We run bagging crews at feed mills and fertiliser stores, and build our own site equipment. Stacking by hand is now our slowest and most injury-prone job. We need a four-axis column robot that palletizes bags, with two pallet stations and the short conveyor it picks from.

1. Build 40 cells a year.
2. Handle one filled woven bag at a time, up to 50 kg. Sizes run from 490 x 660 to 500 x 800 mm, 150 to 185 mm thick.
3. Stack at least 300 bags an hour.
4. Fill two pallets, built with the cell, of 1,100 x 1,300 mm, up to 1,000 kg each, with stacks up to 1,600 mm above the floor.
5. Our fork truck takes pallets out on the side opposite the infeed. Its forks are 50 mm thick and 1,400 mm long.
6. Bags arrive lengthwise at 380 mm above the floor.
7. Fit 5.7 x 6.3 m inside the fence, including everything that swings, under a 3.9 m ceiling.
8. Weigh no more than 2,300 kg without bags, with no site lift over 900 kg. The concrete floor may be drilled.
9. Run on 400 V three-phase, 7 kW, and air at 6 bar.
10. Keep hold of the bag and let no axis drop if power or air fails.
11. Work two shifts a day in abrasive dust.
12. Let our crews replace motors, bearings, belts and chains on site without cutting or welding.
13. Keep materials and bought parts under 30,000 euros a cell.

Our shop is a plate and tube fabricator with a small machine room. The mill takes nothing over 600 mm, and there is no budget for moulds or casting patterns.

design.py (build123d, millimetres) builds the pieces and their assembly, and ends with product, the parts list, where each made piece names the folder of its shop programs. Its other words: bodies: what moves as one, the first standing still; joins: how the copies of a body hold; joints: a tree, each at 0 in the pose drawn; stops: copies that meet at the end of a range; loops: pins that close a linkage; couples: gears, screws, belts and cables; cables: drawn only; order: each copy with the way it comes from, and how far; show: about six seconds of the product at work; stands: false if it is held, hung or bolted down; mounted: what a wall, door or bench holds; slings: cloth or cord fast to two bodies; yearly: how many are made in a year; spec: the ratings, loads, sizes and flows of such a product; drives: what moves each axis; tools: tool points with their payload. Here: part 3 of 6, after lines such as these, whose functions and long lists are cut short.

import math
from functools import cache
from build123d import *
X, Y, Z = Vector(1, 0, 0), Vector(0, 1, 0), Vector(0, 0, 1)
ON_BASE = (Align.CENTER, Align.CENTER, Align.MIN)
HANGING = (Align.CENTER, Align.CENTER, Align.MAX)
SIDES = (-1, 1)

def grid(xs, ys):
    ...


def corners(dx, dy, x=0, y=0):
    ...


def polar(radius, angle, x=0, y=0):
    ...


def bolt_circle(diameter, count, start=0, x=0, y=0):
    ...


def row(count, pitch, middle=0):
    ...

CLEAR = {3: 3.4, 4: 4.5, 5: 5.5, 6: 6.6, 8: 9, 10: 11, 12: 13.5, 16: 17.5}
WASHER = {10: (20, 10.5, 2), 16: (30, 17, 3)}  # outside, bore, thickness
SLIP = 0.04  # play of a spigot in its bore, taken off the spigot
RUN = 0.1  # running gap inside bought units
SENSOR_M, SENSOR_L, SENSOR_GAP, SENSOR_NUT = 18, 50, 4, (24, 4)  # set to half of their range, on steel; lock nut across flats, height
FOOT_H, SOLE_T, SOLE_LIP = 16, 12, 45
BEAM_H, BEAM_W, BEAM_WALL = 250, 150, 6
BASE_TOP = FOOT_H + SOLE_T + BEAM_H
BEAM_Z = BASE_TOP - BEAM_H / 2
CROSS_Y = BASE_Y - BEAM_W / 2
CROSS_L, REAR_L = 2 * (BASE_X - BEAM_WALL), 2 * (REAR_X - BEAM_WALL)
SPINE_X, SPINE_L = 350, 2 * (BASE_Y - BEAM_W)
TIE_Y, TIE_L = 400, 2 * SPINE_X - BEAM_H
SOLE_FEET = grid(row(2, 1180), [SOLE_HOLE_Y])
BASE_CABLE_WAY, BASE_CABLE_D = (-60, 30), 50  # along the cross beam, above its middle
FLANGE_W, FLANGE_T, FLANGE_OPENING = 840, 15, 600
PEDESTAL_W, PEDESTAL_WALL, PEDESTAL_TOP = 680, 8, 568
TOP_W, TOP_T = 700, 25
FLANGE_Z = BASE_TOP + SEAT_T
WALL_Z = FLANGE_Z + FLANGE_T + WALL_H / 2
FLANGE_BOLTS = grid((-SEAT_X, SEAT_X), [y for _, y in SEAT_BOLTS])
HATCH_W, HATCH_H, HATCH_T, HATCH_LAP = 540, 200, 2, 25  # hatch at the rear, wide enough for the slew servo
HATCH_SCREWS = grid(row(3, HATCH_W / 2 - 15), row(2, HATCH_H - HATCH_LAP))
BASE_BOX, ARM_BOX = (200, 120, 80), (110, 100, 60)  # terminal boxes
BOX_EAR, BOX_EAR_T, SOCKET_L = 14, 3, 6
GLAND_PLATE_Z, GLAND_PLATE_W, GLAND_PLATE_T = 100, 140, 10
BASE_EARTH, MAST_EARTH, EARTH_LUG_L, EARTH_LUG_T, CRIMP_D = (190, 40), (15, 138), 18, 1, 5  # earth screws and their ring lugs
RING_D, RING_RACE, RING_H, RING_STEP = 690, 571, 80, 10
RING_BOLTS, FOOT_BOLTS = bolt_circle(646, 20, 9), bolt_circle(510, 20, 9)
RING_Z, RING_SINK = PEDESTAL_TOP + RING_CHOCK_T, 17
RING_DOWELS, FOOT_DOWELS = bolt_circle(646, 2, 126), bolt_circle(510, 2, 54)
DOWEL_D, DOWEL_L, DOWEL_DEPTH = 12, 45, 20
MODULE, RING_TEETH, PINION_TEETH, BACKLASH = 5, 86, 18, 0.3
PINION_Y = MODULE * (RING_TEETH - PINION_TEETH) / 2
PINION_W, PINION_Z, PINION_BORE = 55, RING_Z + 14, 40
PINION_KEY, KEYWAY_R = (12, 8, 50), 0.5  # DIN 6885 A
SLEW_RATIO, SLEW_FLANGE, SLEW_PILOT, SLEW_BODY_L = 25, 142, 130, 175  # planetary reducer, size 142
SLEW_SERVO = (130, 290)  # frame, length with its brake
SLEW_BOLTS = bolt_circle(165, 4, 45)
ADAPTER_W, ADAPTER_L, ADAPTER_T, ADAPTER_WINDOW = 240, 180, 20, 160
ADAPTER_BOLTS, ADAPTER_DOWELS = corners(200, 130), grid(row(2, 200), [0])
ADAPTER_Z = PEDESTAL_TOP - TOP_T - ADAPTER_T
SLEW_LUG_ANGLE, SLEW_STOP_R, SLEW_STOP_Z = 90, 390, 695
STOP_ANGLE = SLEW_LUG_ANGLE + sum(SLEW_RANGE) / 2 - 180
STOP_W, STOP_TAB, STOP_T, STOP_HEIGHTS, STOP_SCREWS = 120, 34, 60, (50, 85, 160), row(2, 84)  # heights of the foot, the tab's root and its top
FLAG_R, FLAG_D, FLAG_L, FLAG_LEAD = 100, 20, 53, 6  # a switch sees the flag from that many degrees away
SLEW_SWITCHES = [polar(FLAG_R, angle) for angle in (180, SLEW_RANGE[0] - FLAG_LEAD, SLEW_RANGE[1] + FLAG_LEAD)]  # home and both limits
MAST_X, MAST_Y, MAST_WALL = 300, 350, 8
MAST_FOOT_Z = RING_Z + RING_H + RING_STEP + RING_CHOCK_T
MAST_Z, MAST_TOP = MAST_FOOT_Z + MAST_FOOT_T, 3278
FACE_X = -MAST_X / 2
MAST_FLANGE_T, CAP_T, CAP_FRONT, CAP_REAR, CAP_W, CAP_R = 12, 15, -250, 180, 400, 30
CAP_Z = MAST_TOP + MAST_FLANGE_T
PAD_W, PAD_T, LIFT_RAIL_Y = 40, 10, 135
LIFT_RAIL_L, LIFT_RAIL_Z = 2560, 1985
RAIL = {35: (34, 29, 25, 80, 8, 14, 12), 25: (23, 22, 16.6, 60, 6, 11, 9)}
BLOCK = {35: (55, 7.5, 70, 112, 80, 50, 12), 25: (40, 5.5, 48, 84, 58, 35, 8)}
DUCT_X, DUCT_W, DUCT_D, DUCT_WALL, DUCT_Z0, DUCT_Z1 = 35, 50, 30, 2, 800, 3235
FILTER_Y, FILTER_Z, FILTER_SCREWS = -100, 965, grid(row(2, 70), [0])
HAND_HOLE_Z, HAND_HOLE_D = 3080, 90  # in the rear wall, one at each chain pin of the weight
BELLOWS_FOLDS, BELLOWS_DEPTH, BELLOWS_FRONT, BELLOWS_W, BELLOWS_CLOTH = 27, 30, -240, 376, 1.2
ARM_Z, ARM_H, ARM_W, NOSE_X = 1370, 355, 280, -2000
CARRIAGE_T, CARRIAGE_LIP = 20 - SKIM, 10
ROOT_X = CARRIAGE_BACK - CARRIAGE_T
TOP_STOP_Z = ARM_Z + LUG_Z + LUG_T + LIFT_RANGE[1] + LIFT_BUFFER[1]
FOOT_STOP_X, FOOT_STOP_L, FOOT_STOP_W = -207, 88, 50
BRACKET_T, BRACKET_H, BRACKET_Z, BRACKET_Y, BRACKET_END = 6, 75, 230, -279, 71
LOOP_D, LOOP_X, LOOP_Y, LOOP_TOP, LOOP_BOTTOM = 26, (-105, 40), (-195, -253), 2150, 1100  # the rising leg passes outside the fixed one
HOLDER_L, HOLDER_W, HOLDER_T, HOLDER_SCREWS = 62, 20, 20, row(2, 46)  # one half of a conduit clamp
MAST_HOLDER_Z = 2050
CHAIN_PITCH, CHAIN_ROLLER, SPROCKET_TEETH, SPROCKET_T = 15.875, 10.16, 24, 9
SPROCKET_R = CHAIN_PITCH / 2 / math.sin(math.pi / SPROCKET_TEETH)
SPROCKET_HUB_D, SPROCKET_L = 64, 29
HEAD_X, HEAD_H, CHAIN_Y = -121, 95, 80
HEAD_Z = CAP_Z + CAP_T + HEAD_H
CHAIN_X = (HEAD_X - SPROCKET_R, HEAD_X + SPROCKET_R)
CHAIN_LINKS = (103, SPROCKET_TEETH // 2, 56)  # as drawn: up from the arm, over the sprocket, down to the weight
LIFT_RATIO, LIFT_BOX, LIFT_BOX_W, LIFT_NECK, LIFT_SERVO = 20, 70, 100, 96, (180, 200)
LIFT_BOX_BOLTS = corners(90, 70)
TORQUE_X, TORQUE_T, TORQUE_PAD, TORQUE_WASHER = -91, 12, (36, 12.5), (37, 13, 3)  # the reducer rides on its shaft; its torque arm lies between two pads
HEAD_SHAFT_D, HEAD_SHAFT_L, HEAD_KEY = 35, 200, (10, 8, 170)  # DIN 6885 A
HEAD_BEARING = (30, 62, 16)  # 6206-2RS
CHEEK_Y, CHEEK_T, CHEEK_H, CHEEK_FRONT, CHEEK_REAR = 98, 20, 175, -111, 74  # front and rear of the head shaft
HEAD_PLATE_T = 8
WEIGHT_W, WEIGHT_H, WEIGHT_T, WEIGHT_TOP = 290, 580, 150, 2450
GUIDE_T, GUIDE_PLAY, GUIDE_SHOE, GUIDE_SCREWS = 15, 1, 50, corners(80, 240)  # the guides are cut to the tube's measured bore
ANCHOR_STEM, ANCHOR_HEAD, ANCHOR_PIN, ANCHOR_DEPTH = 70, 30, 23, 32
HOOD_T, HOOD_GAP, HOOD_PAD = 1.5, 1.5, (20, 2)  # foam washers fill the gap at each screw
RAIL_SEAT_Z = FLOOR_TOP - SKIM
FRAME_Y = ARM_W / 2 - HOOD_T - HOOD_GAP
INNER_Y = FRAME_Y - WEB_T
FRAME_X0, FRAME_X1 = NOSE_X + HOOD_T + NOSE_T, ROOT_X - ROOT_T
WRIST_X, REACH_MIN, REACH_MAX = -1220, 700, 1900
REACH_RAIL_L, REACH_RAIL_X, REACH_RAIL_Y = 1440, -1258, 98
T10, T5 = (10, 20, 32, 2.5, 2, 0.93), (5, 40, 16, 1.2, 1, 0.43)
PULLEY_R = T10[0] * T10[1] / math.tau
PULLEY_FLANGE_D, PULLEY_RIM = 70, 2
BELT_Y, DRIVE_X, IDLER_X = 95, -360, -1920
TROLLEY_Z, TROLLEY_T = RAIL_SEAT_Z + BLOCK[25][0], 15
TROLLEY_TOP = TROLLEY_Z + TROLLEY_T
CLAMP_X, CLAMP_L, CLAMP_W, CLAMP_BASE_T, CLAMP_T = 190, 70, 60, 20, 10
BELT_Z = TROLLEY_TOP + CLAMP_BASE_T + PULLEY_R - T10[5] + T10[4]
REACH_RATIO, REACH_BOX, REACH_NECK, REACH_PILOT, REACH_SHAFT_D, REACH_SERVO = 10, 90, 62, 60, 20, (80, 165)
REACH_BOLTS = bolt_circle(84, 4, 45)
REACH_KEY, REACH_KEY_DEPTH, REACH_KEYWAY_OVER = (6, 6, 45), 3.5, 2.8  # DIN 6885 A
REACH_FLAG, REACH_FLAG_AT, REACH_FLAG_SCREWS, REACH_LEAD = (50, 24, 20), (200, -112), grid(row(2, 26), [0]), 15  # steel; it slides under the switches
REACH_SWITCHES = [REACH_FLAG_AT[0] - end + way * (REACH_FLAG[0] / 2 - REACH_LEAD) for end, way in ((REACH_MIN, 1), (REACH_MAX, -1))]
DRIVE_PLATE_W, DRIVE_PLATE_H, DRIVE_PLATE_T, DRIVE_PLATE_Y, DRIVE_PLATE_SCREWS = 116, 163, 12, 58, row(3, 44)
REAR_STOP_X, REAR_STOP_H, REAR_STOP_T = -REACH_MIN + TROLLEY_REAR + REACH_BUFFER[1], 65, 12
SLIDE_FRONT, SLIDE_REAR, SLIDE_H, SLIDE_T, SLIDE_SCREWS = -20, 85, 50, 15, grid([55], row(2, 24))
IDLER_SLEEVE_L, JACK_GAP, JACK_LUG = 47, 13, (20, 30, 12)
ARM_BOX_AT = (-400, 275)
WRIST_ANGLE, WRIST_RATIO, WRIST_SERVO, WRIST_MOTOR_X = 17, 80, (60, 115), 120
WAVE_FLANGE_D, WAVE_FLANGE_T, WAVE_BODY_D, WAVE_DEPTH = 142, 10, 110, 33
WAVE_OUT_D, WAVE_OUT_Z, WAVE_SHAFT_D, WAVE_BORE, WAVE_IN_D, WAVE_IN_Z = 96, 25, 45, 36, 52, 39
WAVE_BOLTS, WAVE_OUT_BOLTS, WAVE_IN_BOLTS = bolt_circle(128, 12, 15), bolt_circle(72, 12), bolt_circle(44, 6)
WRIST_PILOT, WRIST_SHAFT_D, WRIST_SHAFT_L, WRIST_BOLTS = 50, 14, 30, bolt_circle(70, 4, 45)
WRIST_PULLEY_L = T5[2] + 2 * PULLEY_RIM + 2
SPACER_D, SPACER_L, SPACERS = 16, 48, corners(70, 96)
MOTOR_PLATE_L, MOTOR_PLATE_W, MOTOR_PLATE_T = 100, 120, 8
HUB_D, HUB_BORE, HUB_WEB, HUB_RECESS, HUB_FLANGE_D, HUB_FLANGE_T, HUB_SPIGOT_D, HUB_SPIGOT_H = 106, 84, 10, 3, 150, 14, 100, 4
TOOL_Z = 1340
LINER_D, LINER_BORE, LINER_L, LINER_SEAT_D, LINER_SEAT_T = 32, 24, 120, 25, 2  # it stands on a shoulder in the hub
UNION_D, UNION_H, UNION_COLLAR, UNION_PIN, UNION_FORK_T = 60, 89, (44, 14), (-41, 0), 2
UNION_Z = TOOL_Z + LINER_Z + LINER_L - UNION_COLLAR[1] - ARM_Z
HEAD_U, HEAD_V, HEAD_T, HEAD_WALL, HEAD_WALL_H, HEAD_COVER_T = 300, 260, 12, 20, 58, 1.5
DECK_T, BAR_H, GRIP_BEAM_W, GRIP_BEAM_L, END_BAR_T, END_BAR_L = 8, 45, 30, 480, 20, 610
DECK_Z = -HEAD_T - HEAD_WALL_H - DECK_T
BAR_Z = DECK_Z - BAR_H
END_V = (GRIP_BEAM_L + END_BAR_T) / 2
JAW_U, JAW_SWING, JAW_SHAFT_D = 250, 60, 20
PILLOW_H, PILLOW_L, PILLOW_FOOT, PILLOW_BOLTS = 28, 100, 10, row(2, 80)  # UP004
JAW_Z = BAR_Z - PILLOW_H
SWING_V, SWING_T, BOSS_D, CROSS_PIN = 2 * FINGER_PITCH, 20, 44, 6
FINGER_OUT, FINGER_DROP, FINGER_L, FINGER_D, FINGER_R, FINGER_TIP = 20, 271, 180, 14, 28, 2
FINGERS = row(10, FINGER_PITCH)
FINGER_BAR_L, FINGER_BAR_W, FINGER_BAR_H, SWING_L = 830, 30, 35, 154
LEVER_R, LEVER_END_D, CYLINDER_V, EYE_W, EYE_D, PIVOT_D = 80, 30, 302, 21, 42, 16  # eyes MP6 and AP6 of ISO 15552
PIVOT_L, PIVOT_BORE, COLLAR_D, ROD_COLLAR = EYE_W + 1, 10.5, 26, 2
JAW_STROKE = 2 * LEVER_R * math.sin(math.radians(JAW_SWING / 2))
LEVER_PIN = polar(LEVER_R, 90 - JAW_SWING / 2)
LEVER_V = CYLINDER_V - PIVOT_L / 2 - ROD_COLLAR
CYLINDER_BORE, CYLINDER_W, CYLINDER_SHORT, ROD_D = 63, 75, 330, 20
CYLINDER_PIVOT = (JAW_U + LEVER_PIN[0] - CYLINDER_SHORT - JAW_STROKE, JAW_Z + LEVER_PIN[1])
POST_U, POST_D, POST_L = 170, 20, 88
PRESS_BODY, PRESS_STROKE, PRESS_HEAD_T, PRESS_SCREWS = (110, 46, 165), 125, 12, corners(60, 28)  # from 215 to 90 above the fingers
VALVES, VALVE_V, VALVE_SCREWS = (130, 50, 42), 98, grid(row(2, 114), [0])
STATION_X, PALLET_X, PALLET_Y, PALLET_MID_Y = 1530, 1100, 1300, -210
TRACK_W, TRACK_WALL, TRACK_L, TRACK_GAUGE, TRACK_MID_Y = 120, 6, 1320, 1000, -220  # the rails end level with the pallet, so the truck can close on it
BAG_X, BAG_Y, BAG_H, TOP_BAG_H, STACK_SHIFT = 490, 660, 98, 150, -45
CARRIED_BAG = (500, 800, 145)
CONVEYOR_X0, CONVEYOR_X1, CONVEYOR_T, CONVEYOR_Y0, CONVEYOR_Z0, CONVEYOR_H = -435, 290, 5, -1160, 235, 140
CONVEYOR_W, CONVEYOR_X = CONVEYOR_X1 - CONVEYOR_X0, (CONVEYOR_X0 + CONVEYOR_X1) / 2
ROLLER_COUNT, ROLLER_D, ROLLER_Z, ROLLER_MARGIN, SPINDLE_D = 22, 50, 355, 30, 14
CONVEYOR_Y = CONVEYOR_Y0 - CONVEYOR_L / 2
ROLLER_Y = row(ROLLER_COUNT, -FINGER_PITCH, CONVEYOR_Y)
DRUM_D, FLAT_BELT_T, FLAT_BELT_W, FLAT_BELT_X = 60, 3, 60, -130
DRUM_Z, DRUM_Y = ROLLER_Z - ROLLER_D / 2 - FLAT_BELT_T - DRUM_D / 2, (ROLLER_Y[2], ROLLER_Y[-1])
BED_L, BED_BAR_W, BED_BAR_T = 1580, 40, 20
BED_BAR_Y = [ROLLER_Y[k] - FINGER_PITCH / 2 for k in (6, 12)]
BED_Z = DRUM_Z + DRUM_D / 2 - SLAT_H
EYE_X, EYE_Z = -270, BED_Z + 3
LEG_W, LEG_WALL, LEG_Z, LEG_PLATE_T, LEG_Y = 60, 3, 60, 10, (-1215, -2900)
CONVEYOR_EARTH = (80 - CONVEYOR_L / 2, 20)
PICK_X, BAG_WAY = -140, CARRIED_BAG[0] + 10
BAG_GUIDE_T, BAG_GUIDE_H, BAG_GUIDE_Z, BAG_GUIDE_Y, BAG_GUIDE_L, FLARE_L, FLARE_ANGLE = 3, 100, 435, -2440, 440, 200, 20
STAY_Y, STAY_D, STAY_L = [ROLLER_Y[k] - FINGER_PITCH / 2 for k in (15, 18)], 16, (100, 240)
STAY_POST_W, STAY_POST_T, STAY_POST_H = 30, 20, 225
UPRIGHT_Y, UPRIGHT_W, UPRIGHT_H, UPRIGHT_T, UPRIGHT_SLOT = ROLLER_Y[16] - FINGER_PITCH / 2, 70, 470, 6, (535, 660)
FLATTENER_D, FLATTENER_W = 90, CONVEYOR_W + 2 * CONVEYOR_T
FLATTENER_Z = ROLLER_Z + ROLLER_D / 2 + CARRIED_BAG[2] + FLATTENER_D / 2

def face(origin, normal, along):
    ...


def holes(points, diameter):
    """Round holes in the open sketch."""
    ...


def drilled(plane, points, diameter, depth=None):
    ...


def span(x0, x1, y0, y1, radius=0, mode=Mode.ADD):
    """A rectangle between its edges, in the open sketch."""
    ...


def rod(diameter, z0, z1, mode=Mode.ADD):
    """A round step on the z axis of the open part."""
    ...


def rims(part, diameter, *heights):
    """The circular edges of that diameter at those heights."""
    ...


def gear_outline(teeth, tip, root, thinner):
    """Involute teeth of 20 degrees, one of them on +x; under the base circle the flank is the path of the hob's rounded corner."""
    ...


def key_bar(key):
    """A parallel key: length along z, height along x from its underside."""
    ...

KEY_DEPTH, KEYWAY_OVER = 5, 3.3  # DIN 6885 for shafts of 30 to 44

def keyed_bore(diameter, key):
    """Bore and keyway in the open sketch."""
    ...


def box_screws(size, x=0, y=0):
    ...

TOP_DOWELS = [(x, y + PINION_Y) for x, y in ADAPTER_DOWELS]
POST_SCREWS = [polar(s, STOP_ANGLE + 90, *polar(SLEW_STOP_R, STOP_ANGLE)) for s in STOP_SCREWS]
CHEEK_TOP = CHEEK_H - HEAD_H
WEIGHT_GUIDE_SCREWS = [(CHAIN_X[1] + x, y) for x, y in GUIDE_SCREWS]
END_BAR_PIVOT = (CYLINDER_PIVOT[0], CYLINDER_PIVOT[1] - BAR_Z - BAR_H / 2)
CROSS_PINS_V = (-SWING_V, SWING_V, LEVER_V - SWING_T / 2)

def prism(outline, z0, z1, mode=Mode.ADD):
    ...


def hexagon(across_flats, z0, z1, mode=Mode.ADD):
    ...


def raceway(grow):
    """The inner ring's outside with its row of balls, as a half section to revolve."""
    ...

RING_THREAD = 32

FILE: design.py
def make_slewing_ring_inner():
    pitch, top = MODULE * RING_TEETH / 2, RING_H + RING_STEP
    with BuildPart() as ring:
        revolve(raceway(0), Axis.Z)
        rod(RING_D, 0, RING_STEP, Mode.SUBTRACT)
        rod(2 * pitch + 20, top - 15, top, Mode.SUBTRACT)
        extrude(gear_outline(RING_TEETH, pitch + 1.25 * MODULE, pitch - 0.8 * MODULE, -BACKLASH), amount=top, dir=Z, mode=Mode.SUBTRACT)
        drilled(Plane.XY.offset(top), FOOT_BOLTS, 16, RING_THREAD)
        drilled(face((0, 0, top), Z, -Y), FOOT_DOWELS, DOWEL_D, DOWEL_DEPTH)
    return ring.part


BALL_TRACK = (40, 50, 8)  # the 6206's inner ring, and its row of balls: diameter, width


@cache
def make_head_bearing_outer():
    _, outside, width = HEAD_BEARING
    with BuildPart() as ring:
        rod(outside, 0, width)
        chamfer(ring.edges().filter_by(GeomType.CIRCLE), 1)
        Hole(BALL_TRACK[0] / 2 + RUN)
        rod(BALL_TRACK[1] + 2 * RUN, (width - BALL_TRACK[2]) / 2 - RUN, (width + BALL_TRACK[2]) / 2 + RUN, Mode.SUBTRACT)
    return ring.part


@cache
def make_head_bearing_inner():
    bore, _, width = HEAD_BEARING
    with BuildPart() as ring:
        rod(BALL_TRACK[0], 0, width)
        rod(BALL_TRACK[1], (width - BALL_TRACK[2]) / 2, (width + BALL_TRACK[2]) / 2)
        Hole(bore / 2)
        chamfer(rims(ring, bore, 0, width), 1)
    return ring.part


def rail_bar(size, length, play):
    width, h, waist = RAIL[size][:3]
    w, n = width / 2 + play, waist / 2 + play
    with BuildPart() as bar:
        with BuildSketch(Plane.YZ):
            Polygon((0, 0), (w, 0), (w, 0.45 * h), (n, 0.58 * h), (n, 0.68 * h), (w, 0.8 * h), (w, h + play), (0, h + play), align=None)
            mirror(about=Plane.YZ)
        extrude(amount=length / 2, both=True)
    return bar.part


@cache
def profile_rail(size, length):
    _, height, _, pitch, screw, head, sink = RAIL[size]
    with BuildPart() as rail:
        add(rail_bar(size, length, 0))
        with Locations(*[(x, 0, height) for x in row(length // pitch, pitch)]):
            CounterBoreHole((screw + 1) / 2, head / 2, sink)
    return rail.part


@cache
def rail_block(size):
    height, gap, width, length, steel, spacing, depth = BLOCK[size]
    with BuildPart() as block:
        with Locations((0, 0, gap)):
            Box(steel, width, height - gap, align=ON_BASE)
            Box(length, width - 2, height - gap - 2, align=ON_BASE)  # end caps with wipers
        add(rail_bar(size, length, RUN), mode=Mode.SUBTRACT)
        drilled(Plane.XY.offset(height), corners(spacing, spacing), RAIL[size][4], depth)
    return block.part


INSERT_D, INSERT_BALLS, INSERT_L, INSERT_SCREW_Z = 30, 38, 32, 16


@cache
def make_pillow_block():
    """About the shaft's axis, z; the foot lies toward +y."""
    with BuildPart() as block:
        with BuildSketch():
            Circle(25)
            span(-22, 22, 0, PILLOW_H)
            span(-PILLOW_L / 2, PILLOW_L / 2, PILLOW_H - PILLOW_FOOT, PILLOW_H)
            holes([(0, 0)], INSERT_D + 2 * RUN)
        extrude(amount=END_BAR_T / 2, both=True)
        rod(INSERT_BALLS + 2 * RUN, -5 - RUN, 5 + RUN, Mode.SUBTRACT)
        drilled(face((0, PILLOW_H, 0), Y, X), grid(PILLOW_BOLTS, [0]), CLEAR[8])
    return block.part


@cache
def make_pillow_insert():
    with BuildPart() as ring:
        rod(INSERT_D, -END_BAR_T / 2, INSERT_L - END_BAR_T / 2)
        rod(INSERT_BALLS, -5, 5)
        Hole(JAW_SHAFT_D / 2)
        drilled(face((0, -INSERT_D / 2, INSERT_SCREW_Z), -Y, X), [(0, 0)], 5, 8)
    return ring.part


# ---------------------------------------------------------------- bought: servos and reducers

def servo_flange_t(frame):
    return round(frame / 8)


def servo_plugs(size):
    """Where the power and the encoder cable leave, along +y."""
    frame, length = size
    return [(0, frame / 2 + 18, -0.55 * length), (0, frame / 2 + 14, -0.88 * length)]


def rotor_steps(size, shaft):
    """Diameter and ends of the rotor's shaft and of its magnet core."""
    frame, length = size
    return (shaft, -0.85 * length, 0), (0.5 * frame, -0.65 * length, -0.2 * length)


def servo_case(size, shaft, pilot=0):
    """The flange lies on z = 0, the body toward -z. Without a pilot it is screwed to its reducer as sold."""
    frame, length = size
    flange, bolts = servo_flange_t(frame), bolt_circle(frame * 7 / 6, 4, 45)
    with BuildPart() as case:
        with BuildSketch():
            RectangleRounded(frame, frame, frame / 12)
        extrude(amount=-flange)
        with BuildSketch() as stator:
            Rectangle(frame, frame)
            chamfer(stator.vertices(), 0.3 * frame)
            with PolarLocations(frame / 2, 4):  # cooling grooves
                with Locations((0, -frame / 8), (0, frame / 8)):
                    Rectangle(frame / 15, frame / 20, mode=Mode.SUBTRACT)
        extrude(amount=-0.75 * length)
        rod(0.92 * frame, -length, -0.75 * length)  # brake and encoder
        fillet(rims(case, 0.92 * frame, -length), frame / 10)
        for (x, y, z), diameter in zip(servo_plugs(size), (frame / 6 + 8, frame / 12 + 8)):
            with Locations(face((x, y, z), Y, X).location):
                Cylinder(diameter / 2, y - frame / 3, align=HANGING)
        if pilot:
            rod(pilot - SLIP, 0, 3)
            drilled(Plane.XY, bolts, CLEAR[5], flange + 1)
        else:
            with Locations(*[(*p, -flange) for p in bolts]):
                Cylinder(frame / 20, frame / 15, align=HANGING)
        for diameter, z0, z1 in rotor_steps(size, shaft):
            rod(diameter + 2 * RUN, z0 - RUN, z1 + RUN if z1 else 4, Mode.SUBTRACT)
    return case.part


def servo_rotor(size, shaft, reach):
    with BuildPart() as rotor:
        for step in rotor_steps(size, shaft):
            rod(*step)
        rod(shaft, 0, reach)
    return rotor.part


SLEW_MOTOR_SHAFT, SLEW_SUN_L, SLEW_CARRIER = 22, 90, (100, -110, -20)
SLEW_SHOULDER = PINION_Z - ADAPTER_Z
SLEW_SHAFT_END = SLEW_SHOULDER + PINION_W - 1


def make_slew_servo():
    return servo_case(SLEW_SERVO, SLEW_MOTOR_SHAFT)


def make_slew_rotor():
    return servo_rotor(SLEW_SERVO, SLEW_MOTOR_SHAFT, SLEW_SUN_L)


def make_slew_reducer():
    nose = ADAPTER_T + TOP_T
    with BuildPart() as housing:
        with BuildSketch():
            RectangleRounded(SLEW_FLANGE, SLEW_FLANGE, 10)
            holes(SLEW_BOLTS, 10)
        extrude(amount=-18)
        rod(SLEW_PILOT - SLIP, 0, nose)
        chamfer(rims(housing, SLEW_PILOT - SLIP, nose), 2)
        rod(SLEW_FLANGE - 4, -SLEW_BODY_L + 25, 0)
        with BuildSketch(Plane.XY.offset(-SLEW_BODY_L)):
            RectangleRounded(SLEW_SERVO[0], SLEW_SERVO[0], 10)
        extrude(amount=25)
        rod(SLEW_CARRIER[0] + 2 * RUN, SLEW_CARRIER[1] - RUN, SLEW_CARRIER[2] + RUN, Mode.SUBTRACT)
        rod(50 + 2 * RUN, SLEW_CARRIER[1], nose, Mode.SUBTRACT)
        Hole(SLEW_MOTOR_SHAFT / 2 + 1)
    return housing.part


def make_slew_output():
    with BuildPart() as shaft:
        rod(*SLEW_CARRIER)
        rod(50, SLEW_CARRIER[2], SLEW_SHOULDER)
        rod(PINION_BORE - 0.02, 0, SLEW_SHAFT_END)
        chamfer(rims(shaft, PINION_BORE - 0.02, SLEW_SHAFT_END), 1)
        rod(SLEW_MOTOR_SHAFT + 1, SLEW_CARRIER[1], SLEW_SUN_L - SLEW_BODY_L + 1, Mode.SUBTRACT)
        drilled(Plane.XY.offset(SLEW_SHAFT_END), [(0, 0)], 12, 28)
        with Locations((PINION_BORE / 2 - KEY_DEPTH, 0, SLEW_SHOULDER + PINION_W / 2)):
            add(key_bar(PINION_KEY), mode=Mode.SUBTRACT)
    return shaft.part


LIFT_MOTOR_SHAFT, LIFT_WHEEL, LIFT_SLEEVE = 35, (110, 50), (50, 110)  # diameter, width
MESH = 5  # how far a motor's pinion reaches into its reducer's wheel


def make_lift_servo():
    return servo_case(LIFT_SERVO, LIFT_MOTOR_SHAFT)


def make_lift_rotor():
    return servo_rotor(LIFT_SERVO, LIFT_MOTOR_SHAFT, LIFT_NECK - LIFT_WHEEL[0] / 2 + MESH)


def make_lift_reducer():
    """About the hollow shaft, z; its torque arm goes on the -y side and the servo toward +x."""
    frame = LIFT_SERVO[0]
    with BuildPart() as housing:
        with BuildSketch():
            span(-LIFT_BOX, LIFT_BOX + 6, -LIFT_BOX, LIFT_BOX, 8)
        extrude(amount=LIFT_BOX_W / 2, both=True)
        with BuildSketch(Plane.YZ.offset(LIFT_BOX + 6)):
            RectangleRounded(frame, frame, frame / 12)
        extrude(amount=LIFT_NECK - LIFT_BOX - 6)
        rod(LIFT_WHEEL[0] + 2 * RUN, -LIFT_WHEEL[1] / 2 - RUN, LIFT_WHEEL[1] / 2 + RUN, Mode.SUBTRACT)
        rod(LIFT_SLEEVE[0] + 2 * RUN, -LIFT_BOX_W / 2, LIFT_BOX_W / 2, Mode.SUBTRACT)
        drilled(Plane.YZ.offset(LIFT_NECK), [(0, 0)], LIFT_MOTOR_SHAFT + 2, LIFT_NECK / 2)
        drilled(face((0, -LIFT_BOX, 0), -Y, X), LIFT_BOX_BOLTS, 10, 20)
    return housing.part


def tooth_space(wheel, z, pinion):
    """The groove in which the pinion of a right-angle reducer runs; its teeth aren't drawn."""
    with BuildSketch(Plane.XY.offset(z), mode=Mode.PRIVATE) as ring:
        Circle(wheel / 2 + 1)
        Circle(wheel / 2 - MESH - RUN, mode=Mode.SUBTRACT)
    extrude(ring.sketch, amount=pinion / 2 + RUN, both=True, mode=Mode.SUBTRACT)


def make_lift_output():
    with BuildPart() as sleeve:
        for diameter, width in (LIFT_WHEEL, LIFT_SLEEVE):
            with BuildSketch():
                Circle(diameter / 2)
                keyed_bore(HEAD_SHAFT_D, HEAD_KEY)
            extrude(amount=width / 2, both=True)
        tooth_space(LIFT_WHEEL[0], 0, LIFT_MOTOR_SHAFT)
    return sleeve.part


SPROCKET_SCREW_Z = -14


@cache
def make_sprocket():
    """The teeth lie about z = 0, the hub toward -z."""
    with BuildPart() as sprocket:
        with BuildSketch():
            Circle(SPROCKET_R + 4.5)
            with PolarLocations(SPROCKET_R, SPROCKET_TEETH):
                Circle(CHAIN_ROLLER / 2 + 0.1, mode=Mode.SUBTRACT)
                Polygon((-2, -4.6), (6, -7.5), (6, 7.5), (-2, 4.6), align=None, mode=Mode.SUBTRACT)
            keyed_bore(HEAD_SHAFT_D, HEAD_KEY)
        extrude(amount=SPROCKET_T / 2, both=True)
        with BuildSketch(Plane.XY.offset(SPROCKET_T / 2)):
            Circle(SPROCKET_HUB_D / 2)
            keyed_bore(HEAD_SHAFT_D, HEAD_KEY)
        extrude(amount=-SPROCKET_L)
        drilled(face((SPROCKET_HUB_D / 2, 0, SPROCKET_SCREW_Z), X, Y), [(0, 0)], 8, 14)
    return sprocket.part


REACH_MOTOR_SHAFT, REACH_WHEEL, REACH_SHAFT_L, PULLEY_HUB = 19, (66, -60, -30), 66, (40, 10)
PULLEY_HALF = T10[2] / 2 + 1 + PULLEY_RIM
PULLEY_SCREW_Z = PULLEY_HALF + PULLEY_HUB[1] / 2
REACH_KEY_AT = (REACH_SHAFT_D / 2 - REACH_KEY_DEPTH, 0, REACH_SHAFT_L - 1 - REACH_KEY[2] / 2)


def make_reach_servo():
    return servo_case(REACH_SERVO, REACH_MOTOR_SHAFT)


def make_reach_rotor():
    return servo_rotor(REACH_SERVO, REACH_MOTOR_SHAFT, REACH_NECK - REACH_WHEEL[0] / 2 + MESH)


def make_reach_reducer():
    """The output face lies on z = 0; the servo stands toward +x."""
    with BuildPart() as housing:
        with BuildSketch():
            RectangleRounded(REACH_BOX, REACH_BOX, 8)
        extrude(amount=-REACH_BOX)
        neck = face((REACH_NECK, 0, -REACH_BOX / 2), X, Y)
        with BuildSketch(neck):
            RectangleRounded(REACH_SERVO[0], REACH_SERVO[0], 6)
        extrude(amount=-20)
        rod(REACH_PILOT - SLIP, 0, 5)
        rod(REACH_WHEEL[0] + 2 * RUN, REACH_WHEEL[1] - RUN, REACH_WHEEL[2] + RUN, Mode.SUBTRACT)
        rod(REACH_SHAFT_D + 2 * RUN, REACH_WHEEL[1], 5, Mode.SUBTRACT)
        drilled(neck, [(0, 0)], REACH_MOTOR_SHAFT + 2, REACH_NECK - 25)
        drilled(Plane.XY, REACH_BOLTS, 6, 12)
    return housing.part


def flat(diameter, z0, z1):
    """A flat, 1 deep, on the +x side of a shaft."""
    with Locations((diameter / 2, 0, z0)):
        Box(2, diameter, z1 - z0, align=ON_BASE, mode=Mode.SUBTRACT)


def make_reach_output():
    with BuildPart() as shaft:
        rod(*REACH_WHEEL)
        rod(REACH_SHAFT_D - 0.02, REACH_WHEEL[2], REACH_SHAFT_L)
        with Locations(REACH_KEY_AT):
            add(key_bar(REACH_KEY), mode=Mode.SUBTRACT)
        tooth_space(REACH_WHEEL[0], -REACH_BOX / 2, REACH_MOTOR_SHAFT)
    return shaft.part


def tooth_half(belt):
    """Half widths of a belt tooth at its root and its tip."""
    return 0.265 * belt[0], 0.175 * belt[0]


@cache
def timing_pulley(belt):
    """A flanged blank with its grooves, about z = 0."""
    pitch, teeth, width, depth, _, under = belt
    r, (root, tip) = PULLEY_R - under - 0.15, tooth_half(belt)
    groove = [(r, -root - 0.2), (r - depth - 0.2, -tip - 0.1), (r - depth - 0.2, tip + 0.1), (r, root + 0.2)]
    with BuildPart() as pulley:
        prism([polar(radius, k * 360 / teeth + math.degrees(u / r)) for k in range(teeth) for radius, u in groove], -width / 2 - 1, width / 2 + 1)
        rod(PULLEY_FLANGE_D, width / 2 + 1, width / 2 + 1 + PULLEY_RIM)
        rod(PULLEY_FLANGE_D, -width / 2 - 1 - PULLEY_RIM, -width / 2 - 1)
    return pulley.part


def timing_belt(belt, centres):
    """Round two equal pulleys, at the origin and at x = centres."""
    pitch, teeth, width, depth, back, under = belt
    wrap, (root, tip) = pitch * teeth / 2, tooth_half(belt)

    def along(s, r):
        half, s = divmod(s, centres + wrap)
        x, y = (s - centres / 2, r) if s < centres else polar(r, 90 - (s - centres) / wrap * 180, centres / 2)
        return (centres / 2 - x, -y) if half % 2 else (centres / 2 + x, y)

    land = PULLEY_R - under
    tooth = [(-root, land), (-tip, land - depth), (tip, land - depth), (root, land)]
    inside = [along(k * pitch + u, r) for k in range(round(2 * (centres + wrap) / pitch)) for u, r in tooth]
    with BuildPart() as loop:
        with BuildSketch(Plane.XY.offset(-width / 2)):
            with Locations((centres / 2, 0)):
                SlotCenterToCenter(centres, 2 * (land + back))
        extrude(amount=width)
        prism(inside, -width, width, Mode.SUBTRACT)
    return loop.part


def make_reach_pulley():
    with BuildPart() as pulley:
        add(timing_pulley(T10))
        rod(PULLEY_HUB[0], PULLEY_HALF, PULLEY_HALF + PULLEY_HUB[1])
        Hole(REACH_SHAFT_D / 2)
        with BuildSketch():
            span(0, REACH_SHAFT_D / 2 + REACH_KEYWAY_OVER, -REACH_KEY[0] / 2, REACH_KEY[0] / 2)
        extrude(amount=PULLEY_HALF + PULLEY_HUB[1], both=True, mode=Mode.SUBTRACT)
        drilled(face((PULLEY_HUB[0] / 2, 0, PULLEY_SCREW_Z), X, Y), [(0, 0)], 6, 12)
    return pulley.part


IDLER_SEAT = INNER_Y - SLIDE_T - BELT_Y
IDLER_SLEEVE_D, IDLER_BEARINGS = 24, (40, 28)


def make_idler():
    with BuildPart() as pulley:
        add(timing_pulley(T10))
        Hole(IDLER_SLEEVE_D / 2 + RUN)
        Cylinder(IDLER_BEARINGS[0] / 2 + RUN, IDLER_BEARINGS[1] + 2 * RUN, mode=Mode.SUBTRACT)
    return pulley.part


def make_idler_sleeve():
    with BuildPart() as sleeve:
        rod(IDLER_SLEEVE_D, IDLER_SEAT - IDLER_SLEEVE_L, IDLER_SEAT)
        Cylinder(IDLER_BEARINGS[0] / 2, IDLER_BEARINGS[1])
        Hole(12.5 / 2)
    return sleeve.part


def make_reach_belt():
    return timing_belt(T10, DRIVE_X - IDLER_X)


WRIST_BELT_Z = TROLLEY_Z + WAVE_IN_Z + WRIST_PULLEY_L / 2
WRIST_MOTOR_Z = TROLLEY_TOP + SPACER_L + MOTOR_PLATE_T

def make_wrist_servo():
    return servo_case(WRIST_SERVO, WRIST_SHAFT_D, WRIST_PILOT)


def make_wrist_rotor():
    with BuildPart() as rotor:
        add(servo_rotor(WRIST_SERVO, WRIST_SHAFT_D - 0.02, WRIST_SHAFT_L))
        flat(WRIST_SHAFT_D, 12, WRIST_SHAFT_L)
    return rotor.part


def make_motor_pulley():
    with BuildPart() as pulley:
        add(timing_pulley(T5))
        Hole(WRIST_SHAFT_D / 2)
        drilled(face((PULLEY_R, 0, 0), X, Y), [(0, 0)], 5, PULLEY_R - 5)
    return pulley.part


def make_wave_pulley():
    with BuildPart() as pulley:
        add(timing_pulley(T5))
        Hole(WAVE_BORE / 2)
        drilled(Plane.XY, WAVE_IN_BOLTS, CLEAR[3])
    return pulley.part


def make_wrist_belt():
    return timing_belt(T5, WRIST_MOTOR_X)


WAVE_ROLLERS, WAVE_CAM = (103, 6, 16), (78, -22, -8)  # crossed roller row and wave generator: diameter, ends


def make_wave_housing():
    """The flange seats on z = 0; the output looks toward +z."""
    with BuildPart() as housing:
        rod(WAVE_BODY_D - SLIP, -WAVE_DEPTH, WAVE_OUT_Z - HUB_RECESS - 1)
        chamfer(housing.edges().filter_by(GeomType.CIRCLE), 0.8)
        rod(WAVE_FLANGE_D, 0, WAVE_FLANGE_T)
        drilled(Plane.XY, WAVE_BOLTS, CLEAR[5])
        rod(WAVE_OUT_D + 2 * RUN, 2 - RUN, WAVE_OUT_Z, Mode.SUBTRACT)
        for diameter, z0, z1 in (WAVE_ROLLERS, WAVE_CAM):
            rod(diameter + 2 * RUN, z0 - RUN, z1 + RUN, Mode.SUBTRACT)
        Hole(WAVE_SHAFT_D / 2 + RUN)
    return housing.part


def make_wave_output():
    with BuildPart() as disc:
        rod(WAVE_OUT_D - SLIP, 2, WAVE_OUT_Z)
        rod(*WAVE_ROLLERS)
        drilled(Plane.XY.offset(WAVE_OUT_Z), WAVE_OUT_BOLTS, 5, 11)
        Hole(WAVE_SHAFT_D / 2 + RUN)
    return disc.part


def make_wave_input():
    with BuildPart() as shaft:
        rod(WAVE_SHAFT_D, -WAVE_IN_Z, WAVE_OUT_Z - 1)
        rod(WAVE_IN_D, -WAVE_IN_Z, -WAVE_DEPTH - 0.4)
        rod(*WAVE_CAM)
        drilled(Plane.XY.offset(-WAVE_IN_Z), WAVE_IN_BOLTS, 3, 4.5)
        Hole(WAVE_BORE / 2)
    return shaft.part


UNION_CORE = [(36, UNION_COLLAR[1], UNION_H - 10), (44, 30, 60)]  # the rotor's shaft, and its slip rings: diameter, ends
UNION_SCREW_Z = UNION_COLLAR[1] / 2


def make_union_rotor():
    with BuildPart() as rotor:
        rod(UNION_COLLAR[0], 0, UNION_COLLAR[1])
        for step in UNION_CORE:
            rod(*step)
        rod(LINER_D + 0.08, 0, UNION_COLLAR[1], Mode.SUBTRACT)
        rod(LINER_BORE, 0, 30, Mode.SUBTRACT)
        drilled(face((UNION_COLLAR[0] / 2, 0, UNION_SCREW_Z), X, Y), [(0, 0)], 5, 8)
    return rotor.part


def make_union_stator():
    foot, pin = UNION_COLLAR[1] + 1, WRIST_MOTOR_X + UNION_PIN[0]
    with BuildPart() as stator:
        rod(UNION_D, foot, UNION_H)
        chamfer(rims(stator, UNION_D, UNION_H), 1)
        with BuildSketch(Plane.XY.offset(foot)):
            span(0, pin + 6, -10, 10, 2)
            span(pin - 8, pin + 8, -3.1, 3.1, mode=Mode.SUBTRACT)
        extrude(amount=UNION_FORK_T)
        for diameter, z0, z1 in UNION_CORE:
            rod(diameter + 2 * RUN, z0 - RUN, z1 + RUN, Mode.SUBTRACT)
    return stator.part


# ---------------------------------------------------------------- bought: air and electrics

BARREL = (32, 233, 253)  # from the rear pivot: the barrel's two ends and the end of its nose
PISTON = (78, 22)  # its rear face when drawn in, its length
CYLINDER_PORTS = (48, 217)


@cache
def make_jaw_cylinder():
    """Along z from its rear pivot, which lies along y; the ports face +x."""
    with BuildPart() as body:
        with BuildSketch(Plane.XY.offset(BARREL[0])):
            RectangleRounded(CYLINDER_W - 5, CYLINDER_W - 5, 12)
        extrude(amount=BARREL[1] - BARREL[0])
        with BuildSketch(Plane.XY.offset(BARREL[0]), Plane.XY.offset(BARREL[1] - 32)):
            RectangleRounded(CYLINDER_W, CYLINDER_W, 6)
        extrude(amount=32)
        rod(40, BARREL[1], BARREL[2])
        with BuildSketch(Plane.XZ):
            Circle(EYE_D / 2)
            span(-EYE_D / 2, EYE_D / 2, 0, BARREL[0])
            holes([(0, 0)], PIVOT_D)
        extrude(amount=EYE_W / 2, both=True)
        with Locations(*[face((CYLINDER_W / 2, 0, z), X, Y).location for z in CYLINDER_PORTS]):  # piloted check valves with flow controls
            Cylinder(8, 18, align=ON_BASE)
        rod(CYLINDER_BORE + 2 * RUN, PISTON[0], PISTON[0] + PISTON[1] + JAW_STROKE, Mode.SUBTRACT)
        rod(ROD_D + 2 * RUN, PISTON[0], BARREL[2], Mode.SUBTRACT)
    return body.part


@cache
def make_jaw_rod():
    """With its rod eye, drawn in."""
    with BuildPart() as piston:
        rod(CYLINDER_BORE, PISTON[0], PISTON[0] + PISTON[1])
        rod(ROD_D, PISTON[0], CYLINDER_SHORT - 17)
        hexagon(22, CYLINDER_SHORT - 58, CYLINDER_SHORT - 50)
        with BuildSketch(Plane.XZ):
            with Locations((0, CYLINDER_SHORT)):
                Circle(EYE_D / 2)
            holes([(0, CYLINDER_SHORT)], PIVOT_D)
        extrude(amount=EYE_W / 2, both=True)
    return piston.part


PRESS_GUIDES, PRESS_PISTON = grid(row(2, 86), [0]), (32, -28, -13)  # piston: diameter, ends


def make_press_cylinder():
    """Hangs from z = 0."""
    with BuildPart() as body:
        with BuildSketch():
            RectangleRounded(*PRESS_BODY[:2], 4)
        extrude(amount=-PRESS_BODY[2])
        rod(PRESS_PISTON[0] + 2 * RUN, PRESS_PISTON[1] - PRESS_STROKE, PRESS_PISTON[2], Mode.SUBTRACT)
        under = Plane.XY.offset(-PRESS_BODY[2])
        drilled(under, [(0, 0)], 16 + 2 * RUN, PRESS_BODY[2] / 2)
        drilled(under, PRESS_GUIDES, 16 + 2 * RUN, PRESS_BODY[2] - 10)
        drilled(Plane.XY, PRESS_SCREWS, 6, 14)
    return body.part


PRESS_FACE = -PRESS_BODY[2] - 2 - PRESS_HEAD_T


def make_press_rod():
    with BuildPart() as slide:
        with BuildSketch(Plane.XY.offset(PRESS_FACE)):
            RectangleRounded(*PRESS_BODY[:2], 4)
            holes(PRESS_SCREWS, 6)
        extrude(amount=PRESS_HEAD_T)
        rod(*PRESS_PISTON)
        with Locations(*[(*p, PRESS_FACE) for p in PRESS_GUIDES + [(0, 0)]]):
            Cylinder(8, PRESS_PISTON[2] - PRESS_FACE, align=ON_BASE)
    return slide.part


VALVE_BASE_T = 14


def make_valve_island():
    with BuildPart() as island:
        with BuildSketch():
            RectangleRounded(*VALVES[:2], 3)
            holes(VALVE_SCREWS, CLEAR[5])
        extrude(amount=VALVE_BASE_T)
        with GridLocations(24, 1, 4, 1):  # three valves and the plug
            Box(22, VALVES[1], VALVES[2], align=ON_BASE)
    return island.part


FILTER_PLATE_T, FILTER_AXIS = 4, 32


def make_filter_regulator():
    """Its bracket lies on z = 0; y is up."""
    upright = face((0, 0, FILTER_AXIS), Y, X)
    with BuildPart() as unit:
        with BuildSketch():
            RectangleRounded(90, 30, 4)
            holes(FILTER_SCREWS, CLEAR[6])
        extrude(amount=FILTER_PLATE_T)
        Box(52, 56, 2 * FILTER_AXIS - 4, align=ON_BASE)
        with Locations(upright.location):
            Cylinder(19, 95, align=ON_BASE)  # knob
            Cylinder(22, 115, align=HANGING)  # bowl
            Cylinder(7, 135, align=HANGING)  # drain
        rod(16, 0, 80)
        rod(50, 78, 108)  # gauge
        fillet(rims(unit, 50, 108), 5)
    return unit.part


def socket_tip(size, way, along, height):
    across = Vector(abs(way.Y), abs(way.X))
    return Vector(way.X * size[0], way.Y * size[1]) / 2 + way * SOCKET_L + across * along + Z * height


def terminal_box(size, sockets):
    """Stands on z = 0, with a socket in its sides for each cable."""
    with BuildPart() as box:
        with BuildSketch():
            RectangleRounded(*size[:2], 6)
        extrude(amount=size[2])
        fillet(box.edges().group_by(Axis.Z)[-1], 3)
        for way, along, height, cable_d in sockets.values():
            with Locations(face(socket_tip(size, way, along, height), way, Z).location):
                Cylinder(cable_d / 2 + 4, 2 * SOCKET_L, align=HANGING)
        with BuildSketch():
            RectangleRounded(size[0] + 2 * BOX_EAR + 16, 30, 4)
            holes(box_screws(size), CLEAR[5])
        extrude(amount=BOX_EAR_T)
    return box.part


@cache
def make_sensor():
    """Its face lies on z = 0 and looks toward +z."""
    with BuildPart() as sensor:
        rod(SENSOR_M, 8 - SENSOR_L, 0)
        chamfer(rims(sensor, SENSOR_M, 0), 1)
        rod(12, -SENSOR_L, 0)
    return sensor.part


def make_bellows():
    """Folded cloth, open toward the mast, between two flat end frames."""
    height, frame = CAP_Z - ARM_Z - ARM_H - CARRIAGE_LIP, 2

    def section(inset, wall, z):
        x, y, end = BELLOWS_FRONT + inset, BELLOWS_W / 2 - inset, FACE_X - 2
        half = [(x, y), (end, y), (end, y - wall), (x + wall, y - wall)]
        return Wire.make_polygon([(a, b, z) for a, b in half] + [(a, -b, z) for a, b in half[::-1]])

    step = (height - 2 * frame) / (2 * BELLOWS_FOLDS)
    with BuildPart() as bellows:
        add(Solid.make_loft([section(BELLOWS_DEPTH * (1 - k % 2), BELLOWS_CLOTH, frame + k * step) for k in range(2 * BELLOWS_FOLDS + 1)], ruled=True))
        for z in (0, height - frame):
            extrude(Face(section(0, BELLOWS_DEPTH + 2, z)), amount=frame, dir=Z)
    return bellows.part


# ---------------------------------------------------------------- bought: conveyor parts and bags

ROLLER_PLAY, ROLLER_CAP, SPINDLE_THREAD = 5, 16, 18


@cache
def roller_shell(diameter, width=CONVEYOR_W):
    end = width / 2 - ROLLER_PLAY
    with BuildPart() as shell:
        rod(diameter, -end, end)
        chamfer(shell.edges().filter_by(GeomType.CIRCLE), 1.5)
        rod(diameter - 3, ROLLER_CAP - end, end - ROLLER_CAP, Mode.SUBTRACT)
        Hole(SPINDLE_D / 2 + RUN)
    return shell.part


@cache
def roller_spindle(motor=0, width=CONVEYOR_W):
    inner = width / 2 - ROLLER_PLAY - ROLLER_CAP - 0.3
    with BuildPart() as spindle:
        rod(SPINDLE_D, -width / 2, width / 2)
        rod(SPINDLE_D + 8, -inner, 10 - inner)
        rod(motor or SPINDLE_D + 8, inner - (250 if motor else 10), inner)
        for end in SIDES:
            drilled(Plane.XY.offset(end * width / 2), [(0, 0)], 8, SPINDLE_THREAD)
    return spindle.part


def make_conveyor_belt():
    with BuildPart() as belt:
        with BuildSketch():
            SlotCenterToCenter(DRUM_Y[0] - DRUM_Y[1], DRUM_D + 2 * FLAT_BELT_T)
            SlotCenterToCenter(DRUM_Y[0] - DRUM_Y[1], DRUM_D, mode=Mode.SUBTRACT)
        extrude(amount=FLAT_BELT_W / 2, both=True)
    return belt.part


def pillow(width, length, height, rows):
    """Rows: share of the height, and how far the outline lies inside the seam."""
    with BuildPart() as bag:
        for share, inset in rows:
            with BuildSketch(Plane.XY.offset(share * height)):
                RectangleRounded(width - 2 * inset, length - 2 * inset, 25 + 0.42 * inset)
        loft()
    return bag.part


FLATTENED = [(0, 55), (0.07, 29), (0.24, 9), (0.5, 1), (0.76, 9), (0.93, 29), (1, 55)]
DOMED = [(0, 62), (0.04, 35), (0.16, 12), (0.34, 2), (0.52, 8), (0.68, 23), (0.8, 45), (0.89, 70), (0.95, 96), (0.985, 123), (1, 150)]


@cache
def make_bag():
    return pillow(BAG_X, BAG_Y, BAG_H, FLATTENED)


@cache
def make_top_bag():
    return pillow(BAG_X, BAG_Y, TOP_BAG_H, DOMED)


def make_carried_bag():
    return pillow(*CARRIED_BAG, DOMED)


# ---------------------------------------------------------------- where each copy stands, body by body

def place(x, y, z, normal, along):
    return face((x, y, z), normal, along).location


def over(seat, points, z=0):
    """Places at a height on a piece, looking the way its z does."""
    return [seat * Pos(*p, z) for p in points]


def under(seat, points, z=0):
    return [seat * Pos(*p, z) * Rot(180, 0, 0) for p in points]


def each(frames, *spots):
    return [frame * spot for frame in frames for spot in spots]


def chained(lists):
    return [item for items in lists for item in items]


AXIS = [(0, 0)]
SOLES = [Rot(0, 0, a) * Pos(0, -CROSS_Y, FOOT_H) for a in (0, 180)]
WALL_IN = PEDESTAL_W / 2 - PEDESTAL_WALL
FRONT, REAR = place(0, -WALL_IN, WALL_Z, -Y, X), place(0, WALL_IN, WALL_Z, Y, X)
LEFT, RIGHT = place(-WALL_IN, 0, WALL_Z, -X, Y), place(WALL_IN, 0, WALL_Z, X, Y)
ADAPTER, RING = Pos(0, PINION_Y, ADAPTER_Z), Pos(0, 0, RING_Z)
PINION_SHAFT, SLEW_MOTOR = ADAPTER * Rot(0, 0, 90), ADAPTER * Pos(0, 0, -SLEW_BODY_L) * Rot(0, 0, -90)
FLAG = place(FLAG_R, 0, MAST_FOOT_Z, -Z, X)
SLEW_SENSOR_Z = MAST_FOOT_Z - FLAG_L - 12 - SENSOR_GAP
SLEW_STOP = Rot(0, 0, STOP_ANGLE) * Pos(SLEW_STOP_R, 0, 0)

STATIONS = [Pos(side * STATION_X, 0, 0) for side in SIDES]
PALLETS = each(STATIONS, Pos(0, PALLET_MID_Y, 0))
STACK = corners(BAG_X, BAG_Y, STACK_SHIFT)
COMB, FAR_SIDE = (place(x, CONVEYOR_Y, CONVEYOR_Z0, X, Y) for x in (CONVEYOR_X0 - CONVEYOR_T, CONVEYOR_X1))
LEGS = grid((CONVEYOR_X0 + LEG_W / 2, CONVEYOR_X1 - LEG_W / 2), LEG_Y)
ROLLERS = [place(CONVEYOR_X, y, ROLLER_Z, X, Y) for y in ROLLER_Y]
TAIL_DRUM, DRIVE_DRUM = (place(CONVEYOR_X, y, DRUM_Z, X, Y) for y in DRUM_Y)
FLATTENER = place(CONVEYOR_X, UPRIGHT_Y, FLATTENER_Z, X, Y)
STAY_POSTS = grid(row(2, FLATTENER_W + STAY_POST_T, CONVEYOR_X), STAY_Y)
STAY_Z = BAG_GUIDE_Z - 0.25  # pressed down in its hole
NEAR_STAYS, FAR_STAYS = ([place(PICK_X + side * (BAG_WAY / 2 + BAG_GUIDE_T), y, STAY_Z, X * side, Y) for y in STAY_Y] for side in SIDES)
BASE_BOX_SEAT = under(RIGHT, AXIS)[0]
EARTHS = under(RIGHT, [BASE_EARTH]) + over(FAR_SIDE, [CONVEYOR_EARTH], CONVEYOR_T)
MAST_EARTH_SEAT = place(*MAST_EARTH, CAP_Z + CAP_T, Z, -X)

FLOOR = Pos(0, 0, 0)
PADS = [place(FACE_X, side * LIFT_RAIL_Y, LIFT_RAIL_Z, -X, Z * side) for side in SIDES]
CAP, TOP_STOP, FOOT_STOP = Pos(0, 0, CAP_Z), Pos(FACE_X, 0, TOP_STOP_Z), Pos(FOOT_STOP_X, 0, MAST_Z)
HEAD = place(HEAD_X, 0, HEAD_Z, -Y, X)
HEAD_ENDS = [place(HEAD_X, 0, HEAD_Z, Y * side, Z) for side in SIDES]
HEAD_FRONT, HEAD_ROOF = place(HEAD_X + CHEEK_FRONT - HEAD_PLATE_T, 0, HEAD_Z, X, Y), Pos(HEAD_X, 0, HEAD_Z + CHEEK_TOP)
LIFT_MOTOR = place(HEAD_X + LIFT_NECK, 0, HEAD_Z, -X, Z)
TORQUE_ARM, TORQUE_SEAT = Pos(HEAD_X, 0, HEAD_Z - LIFT_BOX - TORQUE_T), Pos(HEAD_X + TORQUE_X, 0, HEAD_Z - LIFT_BOX)
LID = place(-FACE_X, 0, HAND_HOLE_Z, X, Y)
DUCT, FILTER = Pos(DUCT_X, -(MAST_Y + DUCT_D) / 2, 0), place(-FACE_X, FILTER_Y, FILTER_Z, X, Y)
GUIDE_SEATS = over(FLOOR, WEIGHT_GUIDE_SCREWS, WEIGHT_TOP + GUIDE_T) + under(FLOOR, WEIGHT_GUIDE_SCREWS, WEIGHT_TOP - WEIGHT_H - GUIDE_T)
ARM_ANCHORS, WEIGHT_ANCHORS = (grid([x], (-CHAIN_Y, CHAIN_Y)) for x in CHAIN_X)
ARM_ANCHOR_Z, WEIGHT_ANCHOR_Z = (HEAD_Z - links * CHAIN_PITCH - ANCHOR_PIN - datum for links, datum in zip(CHAIN_LINKS[::2], (ARM_Z, 0)))

ARM = Pos(0, 0, ARM_Z)
CARRIAGE, ROOT, NOSE, REAR_STOP = (ARM * place(x, 0, 0, X, Y) for x in (ROOT_X, FRAME_X1, NOSE_X + HOOD_T, REAR_STOP_X))
BELT_WEB, CABLE_WEB, FAR_HOOD, NEAR_HOOD = (ARM * place(0, y, 0, -Y, X) for y in (FRAME_Y, -INNER_Y, ARM_W / 2, HOOD_T - ARM_W / 2))
REACH_RAILS = [ARM * Pos(REACH_RAIL_X, side * REACH_RAIL_Y, RAIL_SEAT_Z) for side in SIDES]
DRIVE_PLATE = ARM * place(DRIVE_X, DRIVE_PLATE_Y + DRIVE_PLATE_T, BELT_Z, -Y, X)
REACH_GEAR, REACH_PULLEY, IDLER = (ARM * place(x, y, BELT_Z, Y, Z) for x, y in ((DRIVE_X, DRIVE_PLATE_Y), (DRIVE_X, BELT_Y), (IDLER_X, BELT_Y)))
REACH_MOTOR = ARM * place(DRIVE_X, DRIVE_PLATE_Y - REACH_BOX / 2, BELT_Z + REACH_NECK, -Z, Y)
SLIDE, JACK = ARM * place(IDLER_X, INNER_Y, BELT_Z, -Y, X), ARM * place(IDLER_X + SLIDE_REAR + JACK_GAP, INNER_Y, BELT_Z, X, Y)
ARM_BOX_SEAT = under(CABLE_WEB, [ARM_BOX_AT])[0]
SWITCH_SPOTS = grid(REACH_SWITCHES, REACH_FLAG_AT[1:])
MAST_HOLDER, ARM_HOLDER = Pos(LOOP_X[0], LOOP_Y[0], MAST_HOLDER_Z + HOLDER_T / 2), ARM * Pos(LOOP_X[1], LOOP_Y[1], BRACKET_Z + HOLDER_T / 2)
HOLDER_HALVES = [Rot(0, 0, a) * Pos(0, -HOLDER_W, 0) for a in (180, 0)]

TROLLEY = ARM * Pos(WRIST_X, 0, 0)
WAVE, WRIST_MOTOR = TROLLEY * place(0, 0, TROLLEY_Z, -Z, X), TROLLEY * place(WRIST_MOTOR_X, 0, WRIST_MOTOR_Z, -Z, X)
WRIST_CASE, UNION = WRIST_MOTOR * Rot(0, 0, -90), TROLLEY * Pos(0, 0, UNION_Z)
WAVE_PULLEY, MOTOR_PULLEY = (TROLLEY * Pos(x, 0, WRIST_BELT_Z) for x in (0, WRIST_MOTOR_X))
CLAMP = TROLLEY * Pos(CLAMP_X, BELT_Y, TROLLEY_TOP + CLAMP_BASE_T + T10[4])

TOOL = Pos(WRIST_X, 0, TOOL_Z) * Rot(0, 0, WRIST_ANGLE)
JAWS = [TOOL * Rot(0, 0, a) for a in (0, 180)]
DECK, WALL_MID = TOOL * Pos(0, 0, DECK_Z), -HEAD_T - HEAD_WALL_H / 2
PRESS = TOOL * Pos(0, 0, -HEAD_T)
HEAD_COVERS = each(JAWS, place(0, -HEAD_V / 2, WALL_MID, -Y, X))
END_BARS = each(JAWS, place(0, END_V + END_BAR_T / 2, BAR_Z + BAR_H / 2, -Y, X))
REAR_PIVOTS = chained(under(bar, [END_BAR_PIVOT]) for bar in END_BARS)
PILLOWS = [place(JAW_U, END_V, JAW_Z, -Y, X), place(JAW_U, -END_V, JAW_Z, Y, -X)]
POSTS = grid([POST_U], (-END_V, END_V))
CYLINDERS = each(JAWS, place(CYLINDER_PIVOT[0], CYLINDER_V, CYLINDER_PIVOT[1], X, Z))
FINGER_U, FINGER_TOP = JAW_U + FINGER_OUT, JAW_Z - SWING_L
BAG_Z = JAW_Z - FINGER_DROP + FINGER_D / 2
ROD_PIN = (JAW_U + LEVER_PIN[0], CYLINDER_V, JAW_Z + LEVER_PIN[1])


def jaw_copies(jaw):
    pivot = jaw * place(ROD_PIN[0], LEVER_V, ROD_PIN[2], Y, X)
    return {
        "Jaw shaft": [jaw * place(JAW_U, 0, JAW_Z, Y, X)],
        "Pillow insert": each([jaw], *PILLOWS),
        "Insert set screw": each(each([jaw], *PILLOWS), place(0, -INSERT_D / 2, INSERT_SCREW_Z, -Y, X)),
        "Swing arm": [jaw * place(JAW_U, v + SWING_T / 2, JAW_Z, -Y, X) for v in (-SWING_V, SWING_V)],
        "Jaw lever": [jaw * place(JAW_U, LEVER_V, JAW_Z, -Y, X)],
        "Cross pin": [jaw * place(JAW_U - 20, v, JAW_Z, X, Y) for v in CROSS_PINS_V],
        "Rod pivot": [pivot], "Pivot washer": over(pivot, AXIS, ROD_COLLAR + PIVOT_L),
        "Rod pivot screw": over(pivot, AXIS, ROD_COLLAR + PIVOT_L + WASHER[10][2]),
        "Finger bar": [jaw * place(FINGER_U, 0, FINGER_TOP - FINGER_BAR_H / 2, -Y, X)],
        "Finger bar screw": under(jaw, grid([FINGER_U], (-SWING_V, SWING_V)), FINGER_TOP - FINGER_BAR_H),
        "Finger": over(jaw, grid([FINGER_U + 0.25], FINGERS), FINGER_TOP),
        "Finger screw": [jaw * place(FINGER_U + FINGER_BAR_W / 2, v, FINGER_TOP - FINGER_BAR_H / 2, X, Y) for v in FINGERS],
    }


LAYOUT = {
    "base": {
        "Sole plate": SOLES[:1], "Rear sole": SOLES[1:],
        "Cross beam": [place(0, -CROSS_Y, BEAM_Z, X, Y)], "Rear beam": [place(0, CROSS_Y, BEAM_Z, X, Y)],
        "Beam cap": [place(end * length / 2, side * CROSS_Y, BEAM_Z, X * end, Y) for end in SIDES for side, length in zip(SIDES, (CROSS_L, REAR_L))],
        "Spine beam": [place(side * SPINE_X, 0, BEAM_Z, -Y * side, X * side) for side in SIDES],
        "Tie beam": [place(0, side * TIE_Y, BEAM_Z, X, Y) for side in SIDES],
        "Seat pad": [place(side * SPINE_X, 0, BASE_TOP, Z, X * side) for side in SIDES],
        "Gland plate": over(FLOOR, AXIS, GLAND_PLATE_Z), "Base gland": over(FLOOR, AXIS, GLAND_PLATE_Z + GLAND_PLATE_T),
        "Base foot": chained(over(sole, SOLE_FEET, -FOOT_H) for sole in SOLES),
        "Base foot nut": chained(over(sole, SOLE_FEET, SOLE_T) for sole in SOLES),
        "Pedestal flange": [Pos(0, 0, FLANGE_Z)],
        "Pedestal front": [FRONT], "Pedestal rear": [REAR], "Pedestal left": [LEFT], "Pedestal right": [RIGHT],
        "Pedestal top": [Pos(0, 0, PEDESTAL_TOP - TOP_T)],
        "Pedestal washer": over(FLOOR, FLANGE_BOLTS, FLANGE_Z + FLANGE_T),
        "Pedestal bolt": over(FLOOR, FLANGE_BOLTS, FLANGE_Z + FLANGE_T + WASHER[16][2]),
        "Cable grommet": over(FRONT, AXIS, PEDESTAL_WALL),
        "Blind grommet": over(LEFT, AXIS, PEDESTAL_WALL),
        "Hatch": over(REAR, AXIS, PEDESTAL_WALL),
        "Hatch screw": over(REAR, HATCH_SCREWS, PEDESTAL_WALL + HATCH_T),
        "Beam grommet": [place(BASE_CABLE_WAY[0], side * BEAM_W / 2 - CROSS_Y, BEAM_Z + BASE_CABLE_WAY[1], Y * side, X) for side in SIDES],
        "Earth lug": EARTHS, "Earth screw": each(EARTHS, Pos(0, 0, EARTH_LUG_T)),
        "Base terminal box": [BASE_BOX_SEAT],
        "Base box screw": under(RIGHT, box_screws(BASE_BOX), -BOX_EAR_T),
        "Slew adapter": [ADAPTER], "Slew reducer": [ADAPTER], "Slew servo": [SLEW_MOTOR],
        "Slew reducer screw": over(ADAPTER, SLEW_BOLTS, ADAPTER_T),
        "Adapter screw": under(ADAPTER, ADAPTER_BOLTS),
        "Ring chock": [Pos(0, 0, PEDESTAL_TOP)], "Slewing ring outer": [RING],
        "Ring screw": over(RING, RING_BOLTS, RING_H - RING_SINK),
        "Ring dowel": over(FLOOR, RING_DOWELS, PEDESTAL_TOP - TOP_T) + over(FLOOR, TOP_DOWELS, PEDESTAL_TOP - DOWEL_L),
        "Stop post": [SLEW_STOP * place(-STOP_T / 2, 0, PEDESTAL_TOP, X, Y)],
        "Stop post screw": under(FLOOR, POST_SCREWS, PEDESTAL_TOP - TOP_T),
        "Slew buffer": [SLEW_STOP * place(0, side * STOP_TAB / 2, SLEW_STOP_Z, Y * side, X) for side in SIDES],
        "Proximity switch": over(FLOOR, SLEW_SWITCHES, SLEW_SENSOR_Z),
        "Sensor nut": over(FLOOR, SLEW_SWITCHES, PEDESTAL_TOP) + under(FLOOR, grid([EYE_X], BED_BAR_Y), BED_Z - BED_BAR_T),
        "Pallet rail": each(STATIONS, *[place(x, TRACK_MID_Y, TRACK_W / 2, -Y, X) for x in row(2, TRACK_GAUGE)]),
        "Pallet stop": each(PALLETS, *[place(x, -PALLET_Y / 2, TRACK_W, -Y, X) for x in row(2, TRACK_GAUGE)]),
